Hand-over note: ratchet chain binder, heavy-haul customer

I spent two days with a flatbed haulier who carries excavators and steel. His drivers tighten lashing chain by hand, alone, in gloves. He wants a ratchet chain binder: hook it onto the chain at both ends, work the handle, and the chain draws tight.

**Chain.** It must grip a link of either chain he carries: 3/8 in grade 70 (10 mm bar, links about 34 mm wide outside) or 1/2 in grade 43 (13 mm bar). The 1/2 in chain is rated 40.9 kN and breaks at 123 kN. The binder must match that rating, take an 82 kN proof load and still work, and not break before the chain.

**Use**
- Take-up of at least 150 mm.
- Closed, no more than 700 mm between the points where the chain seats.
- 445 N from one hand near the end of the handle, with no extension pipe, must put at least 20 kN in the chain.
- The load must hold when the handle is let go.
- Between stakes there is often only 30 degrees of swing, and no more than 400 mm from the chain line to the end of the handle.
- Tighten or loosen is chosen with a gloved thumb, at 40 N or less. Slack must also run in or out quickly by hand.
- It must not come apart when run right out.
- No more than 6 kg.

**Environment.** Outdoors all year: rain, mud, road salt. Monthly greasing is accepted. It should be a bright colour, to be found on the ground.

**Business.** 50,000 a year, at a middle price: he buys by the pallet, but won't accept a binder that wears out in a season.

**Our means.** Those of any rigging maker: forging, sawing, machining, bending, welding, press work, heat treatment, painting, galvanising and proof testing, with suppliers of bar, tube, plate, castings, springs, fasteners and bearings.

**Design reasoning**

**What the chain and the driver ask**

The pull is 40.9 kN in use, 82 kN at proof and 123 kN before anything may break. The hand gives 445 N. At the very end of a 354 mm handle that is 158 Nm, the torque for which I size the ratchet. The pull and the torque should take separate paths, so that the ratchet never carries the chain.

**Drawing the chain in**

1. **Two screws of opposite hand in one turning barrel.** The chain keeps both screws from turning, so each turn draws in two leads, 10.16 mm. A single screw of the same pitch needs 30 turns for 150 mm instead of 15, and a swivel that carries 40.9 kN. Doubling its lead raises the lead angle to 7.8°, above the 7° friction angle of greased steel (friction 0.12), so it could run back.

2. **Thread: 1 in stub Acme, 5 to the inch.** The lead angle is atan(5.08 / (π × 23.5)) = 3.9°, so it holds by itself. A full-depth Acme nut has a bore of about 20.3 mm; the stub nut's 22.5 mm lets a 20 mm boring bar through to cut the recess behind it, 119 mm deep or six bar diameters. The price is flank pressure: about 79 MPa fully out, with 24 mm of full thread engaged, and 103 MPa fully closed, with 18.5 mm. The threads must be kept greased.

3. **Barrel: 254 mm of 33.7 × 6.3 pipe in tempered 42CrMo4.** Each half holds a 27 mm nut, a 92 mm recess and 8 mm of full wall under the gear. Seventeen turns give 2 × 17 × 5.08 = 173 mm of take-up. The weakest section is the recess at an access hole: 40,900 N / 325 mm² = 126 MPa, or 132 MPa in the smallest pipe.

4. **Screws: forged 42CrMo4, each with a closed eye.** The 21.4 mm neck sees 40,900 / 360 = 114 MPa. Closed, a cone on the collar seats in the barrel's mouth and leaves the tip 1 mm short of the gear's pin. Fully out, a 5 mm spring pin across the tip meets the back of the nut.

**Holding the chain**

5. **Hook and screw joined by a welded link.** Two closed eyes can't be threaded into each other, and a clevis has a pin to lose. A 15 mm bar bent shut through both eyes swings freely and sees 40,900 / 353 = 116 MPa in its two legs. Closed length is 254 + 2 × (40 + 67 + 75.5) = 619 mm, so there is room for the links.

6. **Grab hook with a 16 mm slot.** It passes a 13 mm link edge-on, while the next link, at least 34 mm wide, bears on the flanks. The bowl is 38 mm deep and up to 22 mm thick, thickest beside the throat, where the stress peaks.

**Turning the barrel in 30 degrees**

7. **Fifteen teeth, 24° a click.** Twelve teeth need the whole 30° and leave nothing for play. With fifteen, the tip needs about 2° more to drop behind the next tooth, and the worst play (1.5 mm at a radius of 29 mm) takes 3°. That makes about 29°, too close to 30° to rely on an estimate.

8. **A separate forged gear, pinned to the pipe.** A barrel turned from solid with its gear starts as 6.2 kg of 63 mm bar, more than the whole binder may weigh. Welding the gear on would soften the tempered pipe. An 8 mm spring pin crosses both walls and carries 158 Nm / 33.7 mm = 4.7 kN at each shear plane, against about 21 kN that it can take.

9. **One rocking pawl with two tips.** A pull-and-turn plunger is awkward in gloves and takes the tooth load sideways. Here the working arm is in compression, and the tooth's push passes about 10 mm to the gear's side of the pivot, so load draws the tip in. The other arm stands out for the thumb.

10. **Ball detent with three seats.** A 13 mm ball on a light spring (8 to 12 N) presses the pawl into either drive position, or holds it in neutral with both tips clear, so that the barrel spins by hand.

11. **Handle: 354 mm, forged C45.** With the hand centred at 310 mm and thread friction of 0.15, 445 N gives 137,950 / (2 × 11.75 × 0.226) = 26 kN. A 280 mm handle would give about 20 kN at that friction, but only 16 kN at 0.2; this one still gives 21 kN. Its fork straddles gear and pawl, and two cheeks turn on the barrel.

12. **Pawl rivet with a shoulder.** The tip also beds on the gear's root, which brings the rivet's load to about 7 kN: 31 MPa in the 12 mm body and 55 MPa in the 9 mm tail, in double shear. The shoulder lands on the far cheek's inner face, so setting the tail grips that cheek and, with the sizes held within 0.1 mm, closes the fork by no more than 0.1 mm at the rivet.

**Making 50,000 a year**

At this volume dies pay for every shaped piece.

- **Hooks and screws:** drop forged with the parting plane through the middle; the screws are then turned, threaded and cross drilled.
- **Links:** boron steel 23MnB4, bent soft and flash welded in the middle of one straight side. Screw, link and hook are then hardened and coated as one, with the thread masked.
- **Barrel:** pipe bought tempered and cold finished, bored and threaded from both ends, then cross drilled. Its outside stays as bought, within 0.3 mm, so the gear (34.3) and cheeks (34.5) are bored to pass the largest coated pipe.
- **Gear:** C45, forged with its teeth, bored, drilled, hardened and tumbled.
- **Handle:** forged solid; cheeks bored in line, rivet seat spot-faced, fork milled, detent pocket drilled through the open fork, then quenched and tempered.
- **Pawl:** 42CrMo4, forged, drilled, hardened and tumbled.
- **Rivet:** 23MnB4, cold headed, its tail left soft for rolling.
- **Detent spring:** coiled in stainless wire.
- **Bought:** detent ball, gear pin and two stop pins.
- **Finish:** red powder coat on the steel bodies; running threads bare and greased.

**Putting it together**

1. Thread a screw and a hook on each open link; close and weld it. Harden, proof load and coat each end.
2. Stand the handle head up. Drop in spring and ball, press the pawl down on them, insert the rivet and roll its tail.
3. Hold the gear between the cheeks and slide both onto the barrel, which then lies in V-blocks.
4. Run both screws in to one turn from closed, where their cross holes face the access holes.
5. Slide the unpinned gear and handle aside, and drive each stop pin.
6. Centre the gear and drive its pin from a tooth gap.
7. Proof load the binder and try all three pawl settings.

**Check against the brief**

| Target | Verdict |
|---|---|
| Both chains | Met: 16 mm slot |
| 40.9 kN rating | Not shown yet: mean stress in barrel, screws and links is 132 MPa at most, but bending governs in the eyes and the links' bends and must be worked out, and they must be thickened if it is too high; hook to be tested |
| 82 kN proof, then still works | To be tested |
| No break below 123 kN | To be tested; barrel at about 400 MPa mean |
| Take-up of 150 mm | Met: 173 mm |
| Closed length of 700 mm | Met: 619 mm |
| 20 kN from 445 N | Met by calculation: 26 kN greased; to be tested |
| Holds when let go | Met: 3.9° lead angle; vibration to be tested |
| 30° of swing | Not shown yet: 26°, about 29° with worst play, by estimate; to be measured on the loosest parts, and if it exceeds 30°, the bores must be closer or the teeth more |
| 400 mm to handle's end | Met: 354 mm |
| Thumb force of 40 N | To be tested; estimated 8 N greased, 25 N dry |
| Slack run by hand | Met: neutral setting |
| Doesn't come apart | Met when spun by hand; missed if the handle is forced against the stop |
| 6 kg | Met: 5.1 kg |
| Weather, salt and more than a season's wear | To be tested; greasing is essential |
| Bright colour | Met: red |
| Middle price | Not costed; to be worked out for 50,000 a year before release |

**Trade-offs, and what must change**

- The stop pins are small. An estimated 120 to 230 N on the handle, forced against the outer stop, shears one. The hand gives 445 N, so before release a thicker pin, a longer screw tip round it and a deeper ledge behind the nut, all in a wider and longer barrel, must be shown to hold that force. The model doesn't have these changes yet: it still has the small pins, with the screw tip, ledge and barrel described above.
- The skin of the hook's throat peaks near 920 MPa at the rated load (estimate), so proof loading yields it locally. A heavier hook would avoid that, at a cost in mass. Fatigue life is untested. As a cracked hook would free the load, proof-loaded hooks must be cycled at the rated load before release; if they crack, the bowl must be deepened, within the 0.9 kg to spare that the larger barrel also draws on.
- Below roughly 50 N of chain tension the barrel may turn back with the handle. The driver spins or holds it by hand until the chain bites.
- Nothing is sealed. A dry thread costs pull and wears. This stays open: the threads must be run through a season's use in mud and salt, greased monthly, and if they wear out, the barrel's mouths need seals.

design.py (build123d, millimetres) builds the pieces and their assembly, and ends with product, the parts list, where each made piece names the folder of its shop programs. Its other words: bodies: what moves as one, the first standing still; joins: how the copies of a body hold; joints: a tree, each at 0 in the pose drawn; after: joints that move first; holds_by: the pair that keeps a setting, or hand, or load; stops: copies that meet at the end of a range; followers: pushed along until they touch; springs: their two ends; order: each copy with the way it comes from, and how far; show: about six seconds of the product at work; stands: false if it is held, hung or bolted down; mounted: what a wall, door or bench holds; set: formed after fitting; slack: loose by nature, but captive; carries: the load of its use; yearly: how many are made in a year; spec: the ratings, loads, sizes and flows of such a product.

FILE: design.py
"""Ratchet load binder for 3/8 to 1/2 in chain."""
import math

from build123d import *


WORKING_LOAD, HAND_FORCE = 40900, 445
DRAFT, POCKET_DRAFT = 3, 7

# Thread: 1 in stub Acme, 5 to the inch, class 2G, one screw of each hand
PITCH, FLANK_ANGLE, GROOVE_ROOT = 5.08, 29, 2.05
SCREW_MAJOR, SCREW_MINOR, NUT_MAJOR, NUT_MINOR = 25.4, 21.6, 26, 22.5
RIGHT, LEFT = 1, -1
TURNS = 17  # from collar to stop pin: 173 of take-up
BACKED_OUT = 1  # turns from closed at which the stop pins line up with their access holes

# Barrel: cold-finished DN 25 pipe with a 6.3 wall
BARREL_D, BARREL_L, BARREL_CHAMFER, MOUTH_CHAMFER = 33.7, 254, 0.5, 1.5
PIPE_TOLERANCE = 0.3  # either way on its outside, which stays as bought
NUT_L, RECESS_D, RECESS_END = 27, 26.2, 119  # the full wall stays under the gear
THREAD_START = {RIGHT: -83, LEFT: -32}  # round from the gear's pin
BARREL_ENDS = {hand: Rot(0, 0, THREAD_START[hand]) * Rot(0, flip, 0) * Pos(0, 0, BARREL_L / 2) for hand, flip in ((RIGHT, 0), (LEFT, 180))}

# Heavy slotted spring pins, drawn as fitted; free, they are half a millimetre larger than their drilled holes.
# One locks the gear to the barrel; one in each screw's tip meets the back of its nut
GEAR_PIN_D, GEAR_PIN_L, GEAR_PIN_WALL = 8, 45, 1.5
STOP_PIN_D, STOP_PIN_L, STOP_PIN_WALL = 5, 25, 1
PIN_SLOT, PIN_CHAMFER = 0.5, 0.4
STOP_AT = NUT_L + TURNS * PITCH + STOP_PIN_D / 2
ACCESS_D, ACCESS_AT = 7.5, STOP_AT - BACKED_OUT * PITCH  # half a pitch wider than the stop pin; it also drains and greases the barrel

# Eye screws, from the barrel's end when closed; the collar's cone then seats in the mouth
EYE_R, EYE_WIRE, EYE_AT = 18, 16, 30
NECK_D, NECK_END, NECK_R, COLLAR_D = 21.4, 7.5, 2, 24.5
COLLAR_AT = (COLLAR_D - NUT_MINOR) / 2 - MOUTH_CHAMFER
COLLAR_ROWS = [(COLLAR_AT, COLLAR_D, COLLAR_D), (3, 25, 24.5), (6, 26.5, 23.5), (9, 31, 22), (12, 35.5, 19), (16, 36, 13)]  # z, width, thickness
SHANK_L, PILOT_L, TIP_CHAMFER, CENTRE_HOLE = 122, 8, 0.5, 3  # the plain tip has the neck's diameter
CENTRE_DEPTH = CENTRE_HOLE * math.cos(math.radians(30))

# Ratchet gear
TEETH, GEAR_D, GEAR_ROOT_D, GEAR_W = 15, 63, 54, 16
TOOTH_TIP, TOOTH_BASE, TOOTH_R = 4.2, 6.2, 1
GEAR_BORE, GEAR_CHAMFER = BARREL_D + PIPE_TOLERANCE + 0.3, 1  # slips over the largest coated barrel

# Handle, from the barrel's axis
REACH, HEAD_D, HEAD_W, HEAD_BLEND, CHEEK_BORE = 354, 66, 33, 3, BARREL_D + PIPE_TOLERANCE + 0.5
ARM_ROOT_H, ARM_TIP_H, ARM_W, EDGE_R = 43, 16, 13, 1.5
FLARE_FROM, FLARE_TO = 84, 138
FLANGE, PANEL_FROM, PANEL_DEPTH, PANEL_R = 5, 39, 1, 10
WEB, WEB_R, RAMP_FROM, RAMP_TO = 5, 2, 86, 112  # the recess runs out up a ramp round the detent
FORK_W, FORK_END = 18, 76.5
FORK_R = 3.3  # in the corners of its end

# Pawl and its rivet
PIVOT_AT, RIVET_D, RIVET_PLAY, RIVET_HEAD_D, RIVET_HEAD_H = 53, 12, 0.1, 15, 4.5
TAIL_D, TAIL_BORE, TAIL_DEPTH, CLINCH_D, CLINCH_H = 9, 7, 2, 12.5, 1  # hollow tail rolled over the far cheek; its rim yields before the shoulder does
RIVET_GRIP = HEAD_W - 2 * PANEL_DEPTH
SHOULDER_AT, SHOULDER_CHAMFER = FORK_W / 2, 0.5  # it backs the far cheek, so that the clinch grips that cheek and leaves the fork open
SEAT_D, SEAT_DEPTH = 16, 1  # spot face under the head, from which the fork is milled
SEAT_AT = RIVET_GRIP / 2 - SEAT_DEPTH
RIVET_HEAD_AT = SEAT_AT + RIVET_PLAY  # the shoulder lands first
PAWL_W, PAWL_EDGE_R, PAWL_HOLE, PAWL_ROCK = 16.5, 1, 12.3, 32.3  # it rocks so far to each side of neutral
PAWL_HUB = (-19, 0, 15)  # round the rivet, behind the gear
# Half its outline as x, y, corner radius: hub, hollow, tip and shoulder
PAWL_ARM = [PAWL_HUB, (-6.5, 16, 6), (-18.5, 22.5, 1.5), (-17.5, 26, 1.5), (-5, 29, 8)]
PAWL_APEX = [(8, 16, 20), (22.5, 4.5, 1.5), (20.5, 0, 3)]  # the ball's slope, crest and shallow neutral notch

# Detent
BALL_D, BALL_AT, BALL_LIFT = 13, 78.45, 3.7
POCKET_D, POCKET_END, DRILL_POINT = 13.5, 96.5, 118
SPRING_D, SPRING_WIRE, SPRING_COILS, SPRING_FREE = 12.5, 1, 5, 21
SPRING_AT = BALL_AT + math.sqrt((BALL_D / 2) ** 2 - (SPRING_D / 2 - SPRING_WIRE) ** 2)
SPRING_L = POCKET_END - SPRING_AT

# Link: one bar, bent shut through both eyes and flash welded in the middle of one side
LINK_WIRE, LINK_R, LINK_STRAIGHT = 15, 17.5, 47
WELD_D, WELD_L = 15.5, 16  # the swelling that is left when the burr is trimmed

# Grab hook, from the centre of its throat
SLOT_W = 16  # takes 3/8 in grade 70 or 1/2 in grade 43 chain
HOOK_EYE, HOOK_EYE_R, HOOK_EYE_WIRE, HOOK_EYE_ROUND = (-31, 50), 16.5, 13.5, 130
# Sections as inner edge, outer edge, thickness at the ridge and at the rim
SHANK_ROWS = [((-8.7, 52), (-42, 52), 12, 4), ((-SLOT_W / 2, 42), (-42, 42), 15, 4.5), ((-SLOT_W / 2, 32), (-40, 32), 17.5, 5),
              ((-SLOT_W / 2, 21), (-38, 21), 19.5, 5), ((-SLOT_W / 2, 11), (-39.5, 11), 21, 4.5)]
POINT_ROWS = [((SLOT_W / 2, 11), (31, 11), 14.5, 4), ((8.3, 22), (26.5, 22), 12, 4), ((8.7, 31), (22, 31), 9.5, 3.5),
              ((9.5, 37), (18, 37), 7, 2.5), ((11.5, 40), (15, 40), 3, 1)]
# Round the throat as angle, outer radius, thickness at the ridge
BOWL_ROWS = [(180, 41.5, 22), (210, 43, 22), (240, 44.5, 22), (270, 46, 21.5), (300, 44, 20), (330, 38.5, 19), (360, 34, 17)]
BOWL_RIM = 4.5


def walls(part):
    return part.faces().filter_by(Plane.XY, reverse=True)


def thread_turn(root_d, crest_d, hand):
    """One turn of an Acme groove about Z, starting on +X at z = 0."""
    depth = (crest_d - root_d) / 2
    depth += math.copysign(0.3, depth)
    root, mouth = GROOVE_ROOT / 2, GROOVE_ROOT / 2 + abs(depth) * math.tan(math.radians(FLANK_ANGLE / 2))
    with BuildPart() as turn:
        with BuildSketch(Plane.XZ):
            with Locations((root_d / 2, 0)):
                Polygon((0, -root), (depth, -mouth), (depth, mouth), (0, root), align=None)
        sweep(path=Edge.make_helix(PITCH, PITCH, root_d / 2, lefthand=hand == LEFT), is_frenet=True)
    return turn.part


def make_barrel():
    end, r, c = BARREL_L / 2, BARREL_D / 2, BARREL_CHAMFER
    with BuildPart() as barrel:
        with BuildSketch(Plane.XZ):
            Polygon((NUT_MINOR / 2, 0), (r, 0), (r, end - c), (r - c, end),
                    (NUT_MINOR / 2 + MOUTH_CHAMFER, end), (NUT_MINOR / 2, end - MOUTH_CHAMFER), (NUT_MINOR / 2, end - NUT_L),
                    (RECESS_D / 2, end - NUT_L), (RECESS_D / 2, end - RECESS_END), (NUT_MINOR / 2, end - RECESS_END), align=None)
            mirror(about=Plane.XZ)
        revolve(axis=Axis.Z)
        with Locations(Plane.YZ):
            Hole(GEAR_PIN_D / 2)
        for hand, mouth in BARREL_ENDS.items():
            with Locations(mouth * Pos(0, -r, -ACCESS_AT) * Rot(90, 0, 0)):
                Hole(ACCESS_D / 2, r)
            turn = thread_turn(NUT_MAJOR, NUT_MINOR, hand)
            for k in range(math.ceil(NUT_L / PITCH) + 2):
                add(mouth * Pos(0, 0, (0.5 - k) * PITCH) * turn, mode=Mode.SUBTRACT)
    return barrel.part


def make_pin(d, length, wall):
    with BuildPart() as pin:
        Cylinder(d / 2, length)
        chamfer(pin.edges().filter_by(GeomType.CIRCLE), PIN_CHAMFER)
        Hole(d / 2 - wall)
        Box(d, PIN_SLOT, length, align=(Align.MIN, Align.CENTER, Align.CENTER), mode=Mode.SUBTRACT)
    return pin.part


def make_eye():
    """The forged end of a screw: a collar that flows into the ring."""
    with BuildPart() as eye:
        for z, width, thickness in COLLAR_ROWS:
            with BuildSketch(Plane.XY.offset(z)):
                Ellipse(width / 2, thickness / 2)
        loft()
        with Locations((0, 0, EYE_AT)):
            Torus(EYE_R, EYE_WIRE / 2, rotation=(90, 0, 90))
    return eye.part


def make_screw(hand):
    r, neck, tip = SCREW_MAJOR / 2, NECK_D / 2, -SHANK_L
    slope, cone = r - neck, COLLAR_AT - (COLLAR_D - NECK_D) / 2
    with BuildPart() as screw:
        with BuildSketch(Plane.XZ) as profile:
            Polygon((0, tip + CENTRE_DEPTH), (CENTRE_HOLE / 2, tip), (neck - TIP_CHAMFER, tip), (neck, tip + TIP_CHAMFER), (neck, tip + PILOT_L),
                    (r, tip + PILOT_L + slope), (r, -NECK_END - slope / 2), (neck, slope / 2 - NECK_END), (neck, cone), (COLLAR_D / 2, COLLAR_AT),
                    (0, COLLAR_AT), align=None)
            fillet([v for v in profile.vertices() if math.isclose(v.X, neck) and v.Y > -NECK_END], NECK_R)
        revolve(axis=Axis.Z)
        turn = thread_turn(SCREW_MINOR, SCREW_MAJOR, hand)
        for k in range(2, math.ceil((SHANK_L - PILOT_L) / PITCH) + 2):
            add(Pos(0, 0, -k * PITCH) * turn, mode=Mode.SUBTRACT)
        with Locations(Pos(0, 0, -STOP_AT) * Rot(90, 0, 0)):
            Hole(STOP_PIN_D / 2)
        add(make_eye())
    return screw.part


def make_gear_forging():
    foot = GEAR_ROOT_D / 2 - 1
    with BuildPart() as forging:
        with BuildSketch() as outline:
            Circle(GEAR_ROOT_D / 2)
            with PolarLocations(0, TEETH):
                Polygon((foot, -TOOTH_BASE / 2), (GEAR_D / 2, -TOOTH_TIP / 2), (GEAR_D / 2, TOOTH_TIP / 2), (foot, TOOTH_BASE / 2), align=None)
            fillet(outline.vertices(), TOOTH_R)
        extrude(amount=GEAR_W / 2)
        draft(walls(forging), Plane.XY, DRAFT)
        mirror(about=Plane.XY)
    return forging.part


def drilled(start, end, d):
    """A blind hole along X, with the drill's point beyond its end."""
    point = d / 2 / math.tan(math.radians(DRILL_POINT / 2))
    with BuildPart() as hole:
        with BuildSketch():
            Polygon((start, 0), (end + point, 0), (end, d / 2), (start, d / 2), align=None)
        revolve(axis=Axis.X)
    return hole.part


def make_gear():
    with BuildPart() as gear:
        add(make_gear_forging())
        with Locations((0, 0, GEAR_W / 2)):
            CounterSinkHole(GEAR_BORE / 2, GEAR_BORE / 2 + GEAR_CHAMFER, counter_sink_angle=90)
        add(drilled(-GEAR_D / 2, GEAR_PIN_L / 2, GEAR_PIN_D), mode=Mode.SUBTRACT)  # for its pin, from a tooth gap
    return gear.part


def arm_outline(start, inset):
    """The tapered arm from start to its round tip, drawn in by inset."""
    tip = REACH - ARM_TIP_H / 2
    half = (ARM_ROOT_H + (ARM_TIP_H - ARM_ROOT_H) * start / tip) / 2 - inset
    with BuildSketch() as arm:
        with BuildLine():
            side = Line((start, half), (tip, ARM_TIP_H / 2 - inset))
            TangentArc(side @ 1, (tip, inset - ARM_TIP_H / 2), tangent=side % 1)
            Polyline((tip, inset - ARM_TIP_H / 2), (start, -half), (start, half))
        make_face()
    return arm.sketch


def handle_recess():
    """The hollow in one side: deep along the arm, a shallow panel round the rivet."""
    with BuildPart() as recess:
        with BuildSketch(Plane.XY.offset(WEB / 2)) as floor:
            add(arm_outline(PANEL_FROM, FLANGE))
            fillet(floor.vertices().group_by(Axis.X)[0], PANEL_R)
        extrude(amount=HEAD_W / 2, taper=-POCKET_DRAFT)
        with BuildSketch(Plane.XZ):
            Polygon((0, 0), (RAMP_TO, 0), (RAMP_TO, WEB / 2), (RAMP_FROM, RIVET_GRIP / 2), (0, RIVET_GRIP / 2), align=None)
        extrude(amount=HEAD_D, both=True, mode=Mode.SUBTRACT)
        fillet([e for e in recess.edges() if e.center().Z < RIVET_GRIP / 2 - WEB_R and abs((e % 0.5).Z) < 0.8], WEB_R)
    return recess.part


def make_handle_forging():
    with BuildPart() as forging:
        with BuildSketch() as outline:
            Circle(HEAD_D / 2)
            add(arm_outline(0, 0))
            fillet([v for v in outline.vertices() if 0 < v.X < HEAD_D], HEAD_BLEND)
        extrude(amount=HEAD_W / 2, taper=DRAFT)
        with BuildSketch(Plane.XZ):
            Polygon((FLARE_FROM, HEAD_W / 2), (FLARE_TO, ARM_W / 2), (REACH + 1, ARM_W / 2), (REACH + 1, HEAD_W), (FLARE_FROM, HEAD_W), align=None)
        extrude(amount=HEAD_D, both=True, mode=Mode.SUBTRACT)
        tops = [f for f in forging.faces() if f.normal_at().Z > 0.9]
        fillet([e for f in tops for e in f.edges() if sum(e in g.edges() for g in tops) == 1], EDGE_R)
        add(handle_recess(), mode=Mode.SUBTRACT)
        mirror(about=Plane.XY)
    return forging.part


def make_handle():
    with BuildPart() as handle:
        add(make_handle_forging())
        with BuildSketch(Plane.XZ):
            with Locations((FORK_END, 0)):
                RectangleRounded(FORK_END + HEAD_D, FORK_W, FORK_R, align=(Align.MAX, Align.CENTER))
        extrude(amount=HEAD_D, both=True, mode=Mode.SUBTRACT)
        Hole(CHEEK_BORE / 2)
        with Locations((PIVOT_AT, 0)):
            Hole((TAIL_D + RIVET_PLAY) / 2)
            Cylinder((RIVET_D + RIVET_PLAY) / 2, HEAD_W, align=(Align.CENTER, Align.CENTER, Align.MAX), mode=Mode.SUBTRACT)
        with Locations((PIVOT_AT, 0, -SEAT_AT)):
            Cylinder(SEAT_D / 2, SEAT_DEPTH + PANEL_DEPTH, align=(Align.CENTER, Align.CENTER, Align.MAX), mode=Mode.SUBTRACT)
        add(drilled(PIVOT_AT, POCKET_END, POCKET_D), mode=Mode.SUBTRACT)  # pocket of the detent
    return handle.part


def make_pawl_forging():
    half = PAWL_ARM + PAWL_APEX
    corners = [(x, -y, r) for x, y, r in half] + half[-2:0:-1]
    with BuildPart() as forging:
        with BuildSketch() as outline:
            Polygon(*[(x, y) for x, y, _ in corners], align=None)
            for x, y, r in corners:
                fillet(outline.vertices().sort_by_distance((x, y, 0))[0], r)
        extrude(amount=PAWL_W / 2)
        draft(walls(forging), Plane.XY, DRAFT)
        fillet(forging.edges().group_by(Axis.Z)[-1], PAWL_EDGE_R)
        mirror(about=Plane.XY)
    return forging.part


def make_pawl():
    with BuildPart() as pawl:
        add(make_pawl_forging())
        Hole(PAWL_HOLE / 2)
    return pawl.part


def make_rivet():
    head, seat = -RIVET_HEAD_AT, RIVET_GRIP / 2
    with BuildPart() as rivet:
        with BuildSketch(Plane.XZ) as profile:
            with BuildLine():
                dome = TangentArc((0, head - RIVET_HEAD_H), (RIVET_HEAD_D / 2, head), tangent=(1, 0))
                Polyline(dome @ 1, (RIVET_D / 2, head), (RIVET_D / 2, SHOULDER_AT), (TAIL_D / 2, SHOULDER_AT), (TAIL_D / 2, seat), (CLINCH_D / 2, seat),
                         (CLINCH_D / 2, seat + CLINCH_H), (TAIL_BORE / 2, seat + CLINCH_H), (TAIL_BORE / 2, seat - TAIL_DEPTH), (0, seat - TAIL_DEPTH), dome @ 0)
            make_face()
            fillet(profile.vertices().group_by(Axis.Y)[-1], CLINCH_H - RIVET_PLAY)
            chamfer(profile.vertices().sort_by_distance((RIVET_D / 2, SHOULDER_AT))[0], SHOULDER_CHAMFER)
        revolve(axis=Axis.Z)
    return rivet.part


def make_ball():
    with BuildPart() as ball:
        Sphere(BALL_D / 2)
    return ball.part


def make_spring():
    # The room that the coil takes as fitted
    with BuildPart() as spring:
        with BuildSketch():
            Circle(SPRING_D / 2)
            Circle(SPRING_D / 2 - SPRING_WIRE, mode=Mode.SUBTRACT)
        extrude(amount=SPRING_L)
    return spring.part


def make_link():
    with BuildPart() as link:
        with BuildLine() as path:
            leg = Line((0, -LINK_R), (LINK_STRAIGHT / 2, -LINK_R))
            bend = JernArc(leg @ 1, leg % 1, LINK_R, 180)
            Line(bend @ 1, (0, LINK_R))
        with BuildSketch(Plane(leg @ 0, z_dir=leg % 0)):
            Circle(LINK_WIRE / 2)
        sweep(path=path.wire())
        mirror(about=Plane.YZ)
        with BuildSketch(Plane.XY.shift_origin((0, LINK_R))):
            with BuildLine():
                swell = ThreePointArc((-WELD_L / 2, LINK_WIRE / 2), (0, WELD_D / 2), (WELD_L / 2, LINK_WIRE / 2))
                Polyline(swell @ 1, (WELD_L / 2, 0), (-WELD_L / 2, 0), swell @ 0)
            make_face()
        revolve(axis=Axis((0, LINK_R), (1, 0)))
    return link.part


def hook_section(inner, outer, ridge, rim):
    """A bevelled inner edge with a round nose, a ridge beside it, and crowned flanks that fall to the trimmed band round the rim."""
    across = Vector(outer) - Vector(inner)
    w, h = across.length, ridge / 2
    a, e = min(0.7 * h, 0.4 * w), min(rim / 2, 0.3 * w)
    crown, band, nose = a + 0.45 * (w - a), w - e / 4, 0.45 * h
    outline = Wire([Bezier((a, -h), (-a / 3, -nose), (-a / 3, nose), (a, h)), Bezier((a, h), (crown, h), (band, e)),
                    Bezier((band, e), (w + e / 4, 0), (band, -e)), Bezier((band, -e), (crown, -h), (a, -h))])
    return Plane(inner, x_dir=across, z_dir=across.cross(Vector(0, 0, 1))) * Face(outline)


def make_hook():
    bowl = [(Vector(SLOT_W / 2, 0).rotate(Axis.Z, angle), Vector(radius, 0).rotate(Axis.Z, angle), ridge, BOWL_RIM) for angle, radius, ridge in BOWL_ROWS]
    sections = [hook_section(*row) for row in SHANK_ROWS + bowl + POINT_ROWS]
    eye, upright = Plane(HOOK_EYE, x_dir=(0, 1, 0), z_dir=(1, 0, 0)), Axis(HOOK_EYE, (0, 0, 1))
    with BuildPart() as hook:
        loft(sections)
        with BuildSketch(eye):
            SlotCenterToCenter(2 * HOOK_EYE_R, HOOK_EYE_WIRE)
            split(bisect_by=Plane.YZ)
        revolve(axis=upright)
        with BuildSketch(eye):  # the eye's hole, rounded and flaring out to both faces
            with BuildLine():
                waist = CenterArc((HOOK_EYE_R, 0), HOOK_EYE_WIRE / 2, 180 + HOOK_EYE_ROUND / 2, -HOOK_EYE_ROUND)
                top = waist @ 1 + (waist % 1) * HOOK_EYE_WIRE
                Polyline(waist @ 1, top, (0, top.Y), (0, -top.Y), (top.X, -top.Y), waist @ 0)
            make_face()
        revolve(axis=upright, mode=Mode.SUBTRACT)
    return hook.part


AXIS_H, LEAN, HANDLE_UP, BARREL_ROLL = 32.8, 1.2, 18, 2.5 * 360 / TEETH
LINK_POSE = {RIGHT: (-94.5, 11.5, -12.5, 0.8, 2.2), LEFT: (82, -46, 14.5, -2.7, 2.1)}
HOOK_POSE = {RIGHT: (-19, -3.1, 13, 0.8, 1.8), LEFT: (-27.5, -9.6, 175.5, -1, 0.7)}

CENTRE = Pos(0, 0, AXIS_H) * Rot(0, LEAN, 0) * Plane.YZ.location
HANDLE = CENTRE * Rot(0, 0, HANDLE_UP)
BARREL = HANDLE * Rot(0, 0, BARREL_ROLL)
PIVOT = HANDLE * Pos(PIVOT_AT, 0, 0)
SCREW, EYE, LINK, HOOK_RING, HOOK = {}, {}, {}, {}, {}
for hand in (RIGHT, LEFT):
    SCREW[hand] = BARREL * BARREL_ENDS[hand] * Pos(0, 0, BACKED_OUT * PITCH)
    EYE[hand] = SCREW[hand] * Plane((0, 0, EYE_AT), x_dir=(0, 0, 1), z_dir=(0, 1, 0)).location
    swing, pitch, twist, along, across = LINK_POSE[hand]
    LINK[hand] = EYE[hand] * Rot(0, 0, swing) * Pos(EYE_R + along, across) * Rot(0, pitch, 0) * Rot(90 + twist, 0, 0) * Pos(LINK_STRAIGHT / 2, 0)
    swing, pitch, twist, along, across = HOOK_POSE[hand]
    HOOK_RING[hand] = LINK[hand] * Pos(LINK_STRAIGHT / 2, 0) * Rot(0, 0, pitch) * Rot(90 + twist, 0, 0) * Pos(HOOK_EYE_R + along, across)
    HOOK[hand] = HOOK_RING[hand] * Rot(0, 0, 90 + swing) * Pos(-HOOK_EYE[0], -HOOK_EYE[1])

if __name__ == "__main__":
    stop_pin, link, hook = make_pin(STOP_PIN_D, STOP_PIN_L, STOP_PIN_WALL), make_link(), make_hook()
    assembly = Compound(children=[
        BARREL * make_barrel(),  # Barrel-1
        BARREL * make_gear(),  # Ratchet gear-1
        BARREL * Rot(0, 90, 0) * make_pin(GEAR_PIN_D, GEAR_PIN_L, GEAR_PIN_WALL),  # Gear pin-1
        HANDLE * make_handle(),  # Handle-1
        PIVOT * Rot(0, 0, -PAWL_ROCK) * make_pawl(),  # Pawl-1
        PIVOT * make_rivet(),  # Pawl rivet-1
        HANDLE * Pos(BALL_AT, 0, 0) * make_ball(),  # Detent ball-1
        HANDLE * Pos(SPRING_AT, 0, 0) * Rot(0, 90, 0) * make_spring(),  # Detent spring-1
        SCREW[RIGHT] * make_screw(RIGHT),  # Right-hand eye screw-1
        SCREW[LEFT] * make_screw(LEFT),  # Left-hand eye screw-1
        *[SCREW[hand] * Pos(0, 0, -STOP_AT) * Rot(90, 0, 0) * stop_pin for hand in (RIGHT, LEFT)],  # Stop pin
        *[LINK[hand] * link for hand in (RIGHT, LEFT)],  # Link
        *[HOOK[hand] * hook for hand in (RIGHT, LEFT)],  # Grab hook
    ])


def at(frame, x=0, y=0, z=0):
    return tuple((frame * Pos(x, y, z)).position)


def way(frame, x=0, y=0, z=0):
    return tuple(Vector(at(frame, x, y, z)) - frame.position)


def end_steps(side, hand, screw, link, hook):
    """Both eyes are threaded on the open link, which is bent shut and welded; the three are hardened and coated as one, greased and run in."""
    return [{"group": f"{side} end", "steps": [{"put": [link]}, {"put": [screw], "along": link}, {"put": [hook], "along": link}]},
            {"put": [f"@{side} end"], "from": way(SCREW[hand], z=1), "travel": SHANK_L, "lead": hand * PITCH, "at": at(CENTRE)}]


def stop_step(hand, pin):
    """Handle and gear, not yet pinned, are slid aside; the pin is driven through the access hole by a punch with a depth stop,
    while the screw's crests lie on the wall of the recess."""
    return {"put": [pin], "from": way(SCREW[hand], y=-1), "travel": 40, "aside": dict.fromkeys(RATCHET, way(CENTRE, z=-hand * ACCESS_D))}


def strokes(opened, count=3, clicks=3, lift=12):
    """Working strokes draw both screws in; on each return the pawl lifts over the teeth and drops."""
    tooth, tighten, moves = 360 / TEETH, 2 * PAWL_ROCK, []
    for _ in range(count):
        moves.append({"move": {"barrel": clicks * tooth - opened, "right screw": opened - clicks * tooth}, "seconds": 0.6})
        for _ in range(clicks):
            moves += [{"move": {"handle": opened - tooth / 2, "pawl": tighten - lift}, "seconds": 0.08, "steady": True},
                      {"move": {"handle": opened - tooth}, "seconds": 0.08, "steady": True},
                      {"move": {"pawl": tighten}, "seconds": 0.04}]
            opened -= tooth
    return moves


RED = "#d01822 paint"  # powder coat
OPENED, SIDES = 360 * 9, {RIGHT: "right", LEFT: "left"}
OUT, IN = 360 * (TURNS - BACKED_OUT), 360 * BACKED_OUT
RATCHET = ["Handle-1", "Detent spring-1", "Detent ball-1", "Pawl-1", "Pawl rivet-1", "Ratchet gear-1"]
ON_AXIS = {"at": at(CENTRE), "axis": way(CENTRE, z=1)}
product = {
    "name": "Ratchet load binder",
    "yearly": 50000,
    "pieces": {
        "Barrel": {"folder": "barrel", "material": "alloy steel 42CrMo4", "finish": RED},
        "Ratchet gear": {"folder": "gear", "material": "steel C45", "finish": RED},
        "Gear pin": {"bought": f"spring pin ISO 8752 {GEAR_PIN_D}x{GEAR_PIN_L}", "material": "spring steel", "finish": "zinc steel"},
        "Handle": {"folder": "handle", "material": "steel C45", "finish": RED},
        "Pawl": {"folder": "pawl", "material": "alloy steel 42CrMo4", "finish": RED},
        "Pawl rivet": {"folder": "rivet", "material": "bolt steel 23MnB4", "finish": RED, "set": True},
        "Detent ball": {"bought": f"BALL {BALL_D}"},
        "Detent spring": {"folder": "spring", "material": "stainless steel 304", "finish": "stainless steel"},
        "Right-hand eye screw": {"folder": "screw_right", "material": "alloy steel 42CrMo4", "finish": RED},
        "Left-hand eye screw": {"folder": "screw_left", "material": "alloy steel 42CrMo4", "finish": RED},
        "Stop pin": {"bought": f"heavy spring pin {STOP_PIN_D}x{STOP_PIN_L}", "material": "spring steel", "finish": "zinc steel"},
        "Link": {"folder": "link", "material": "bolt steel 23MnB4", "finish": RED},
        "Grab hook": {"folder": "hook", "material": "alloy steel 42CrMo4", "finish": RED},
    },
    "bodies": {
        "left screw": ["Left-hand eye screw-1", "Stop pin-2"], "right screw": ["Right-hand eye screw-1", "Stop pin-1"],
        "barrel": ["Barrel-1", "Ratchet gear-1", "Gear pin-1"],
        "handle": ["Handle-1", "Pawl rivet-1", "Detent spring-1"], "pawl": ["Pawl-1"], "ball": ["Detent ball-1"],
        "right link": ["Link-1"], "right hook": ["Grab hook-1"], "left link": ["Link-2"], "left hook": ["Grab hook-2"],
    },
    "joins": [["Gear pin-1", "Ratchet gear-1", "press"], ["Gear pin-1", "Barrel-1", "press"], ["Pawl rivet-1", "Handle-1", "stake"],
              ["Stop pin-1", "Right-hand eye screw-1", "press"], ["Stop pin-2", "Left-hand eye screw-1", "press"]],
    "joints": [
        # In use the chain keeps both screws from turning, so that these two joints run together
        {"name": "barrel", "type": "screw", "on": "left screw", "moves": "barrel", **ON_AXIS, "pitch": -PITCH, "range": [-OUT, IN]},
        {"name": "right screw", "type": "screw", "on": "barrel", "moves": "right screw", **ON_AXIS, "pitch": PITCH, "range": [-IN, OUT]},
        # Free both ways in neutral; with the pawl in, it drives the gear one way and clicks over it the other
        {"name": "handle", "type": "hinge", "on": "barrel", "moves": "handle", **ON_AXIS, "after": {"pawl": PAWL_ROCK},
         "holds_by": ["Pawl-1", "Ratchet gear-1"]},
        {"name": "pawl", "type": "hinge", "on": "handle", "moves": "pawl", "at": at(PIVOT), "axis": way(PIVOT, z=1),
         "range": [0, 2 * PAWL_ROCK], "holds_by": ["Detent ball-1", "Pawl-1"]},  # loosen, neutral, tighten
        {"name": "ball", "type": "slide", "on": "handle", "moves": "ball", "at": at(HANDLE, BALL_AT), "axis": way(HANDLE, 1), "range": [0, BALL_LIFT]},
        # Ring in ring: each also tilts and twists in the other
        *[{"name": f"{side} {moves}", "type": "hinge", "on": f"{side} {on}", "moves": f"{side} {moves}", "at": at(ring[hand]),
           "axis": way(ring[hand], z=1), "slack": True}
          for on, moves, ring in (("screw", "link", EYE), ("link", "hook", HOOK_RING)) for hand, side in SIDES.items()],
    ],
    "stops": [{"joint": "barrel", "at": IN, "between": ["Barrel-1", "Left-hand eye screw-1"]},
              {"joint": "barrel", "at": -OUT, "between": ["Barrel-1", "Stop pin-2"]},
              {"joint": "right screw", "at": -IN, "between": ["Right-hand eye screw-1", "Barrel-1"]},
              {"joint": "right screw", "at": OUT, "between": ["Stop pin-1", "Barrel-1"]},
              *[{"joint": "pawl", "at": end, "between": ["Pawl-1", "Ratchet gear-1"]} for end in (0, 2 * PAWL_ROCK)]],
    "followers": [{"joint": "ball", "between": ["Detent ball-1", "Pawl-1"], "toward": -1}],
    "springs": [{"copy": "Detent spring-1", "from": ["handle", at(HANDLE, POCKET_END)], "to": ["ball", at(HANDLE, SPRING_AT)]}],
    "order": [
        {"group": "ratchet", "steps": [
            {"put": ["Handle-1"]},
            {"put": ["Detent spring-1"], "from": way(HANDLE, -1), "travel": 140},
            {"put": ["Detent ball-1"], "from": way(HANDLE, -1), "travel": 120},
            {"put": ["Pawl-1"], "from": way(HANDLE, -1), "travel": 120},
            {"put": ["Pawl rivet-1"], "from": way(CENTRE, z=-1), "travel": 45},
            {"put": ["Ratchet gear-1"], "from": way(HANDLE, -1), "travel": 70}]},
        {"put": ["Barrel-1"]},  # it lies in V-blocks from here on, which are the anvil for all three pins
        {"put": ["@ratchet"], "from": way(CENTRE, z=-1), "travel": 150},  # gripped by handle and gear
        *end_steps("right", RIGHT, "Right-hand eye screw-1", "Link-1", "Grab hook-1"),
        *end_steps("left", LEFT, "Left-hand eye screw-1", "Link-2", "Grab hook-2"),
        stop_step(RIGHT, "Stop pin-1"),
        stop_step(LEFT, "Stop pin-2"),
        {"put": ["Gear pin-1"], "from": way(BARREL, -1), "travel": 60},
    ],
    "show": [{"move": {"pawl": PAWL_ROCK, "right link": 25, "left link": -25, "right hook": -10, "left hook": -5}, "seconds": 0.6},
             {"move": {"barrel": -OPENED, "right screw": OPENED, "handle": OPENED}, "seconds": 2},
             {"move": {"pawl": 2 * PAWL_ROCK}, "seconds": 0.4},
             *strokes(OPENED)],
    "stands": False,  # in use it hangs in the chain
    "mounted": ["Grab hook-2"],  # the chain holds one hook and pulls on the other
    # Under load the links and hooks swing into line with the barrel
    "carries": [{"on": ["Grab hook-1"], "newtons": WORKING_LOAD, "way": way(CENTRE, z=1)}],
    "spec": {"grams": 5100,
             "loads": [{"on": "Grab hook-1", "newtons": WORKING_LOAD, "way": way(CENTRE, z=1), "at": at(HOOK[RIGHT], 0, -SLOT_W / 2)},
                       {"joint": "handle", "newtons": HAND_FORCE}]},
}
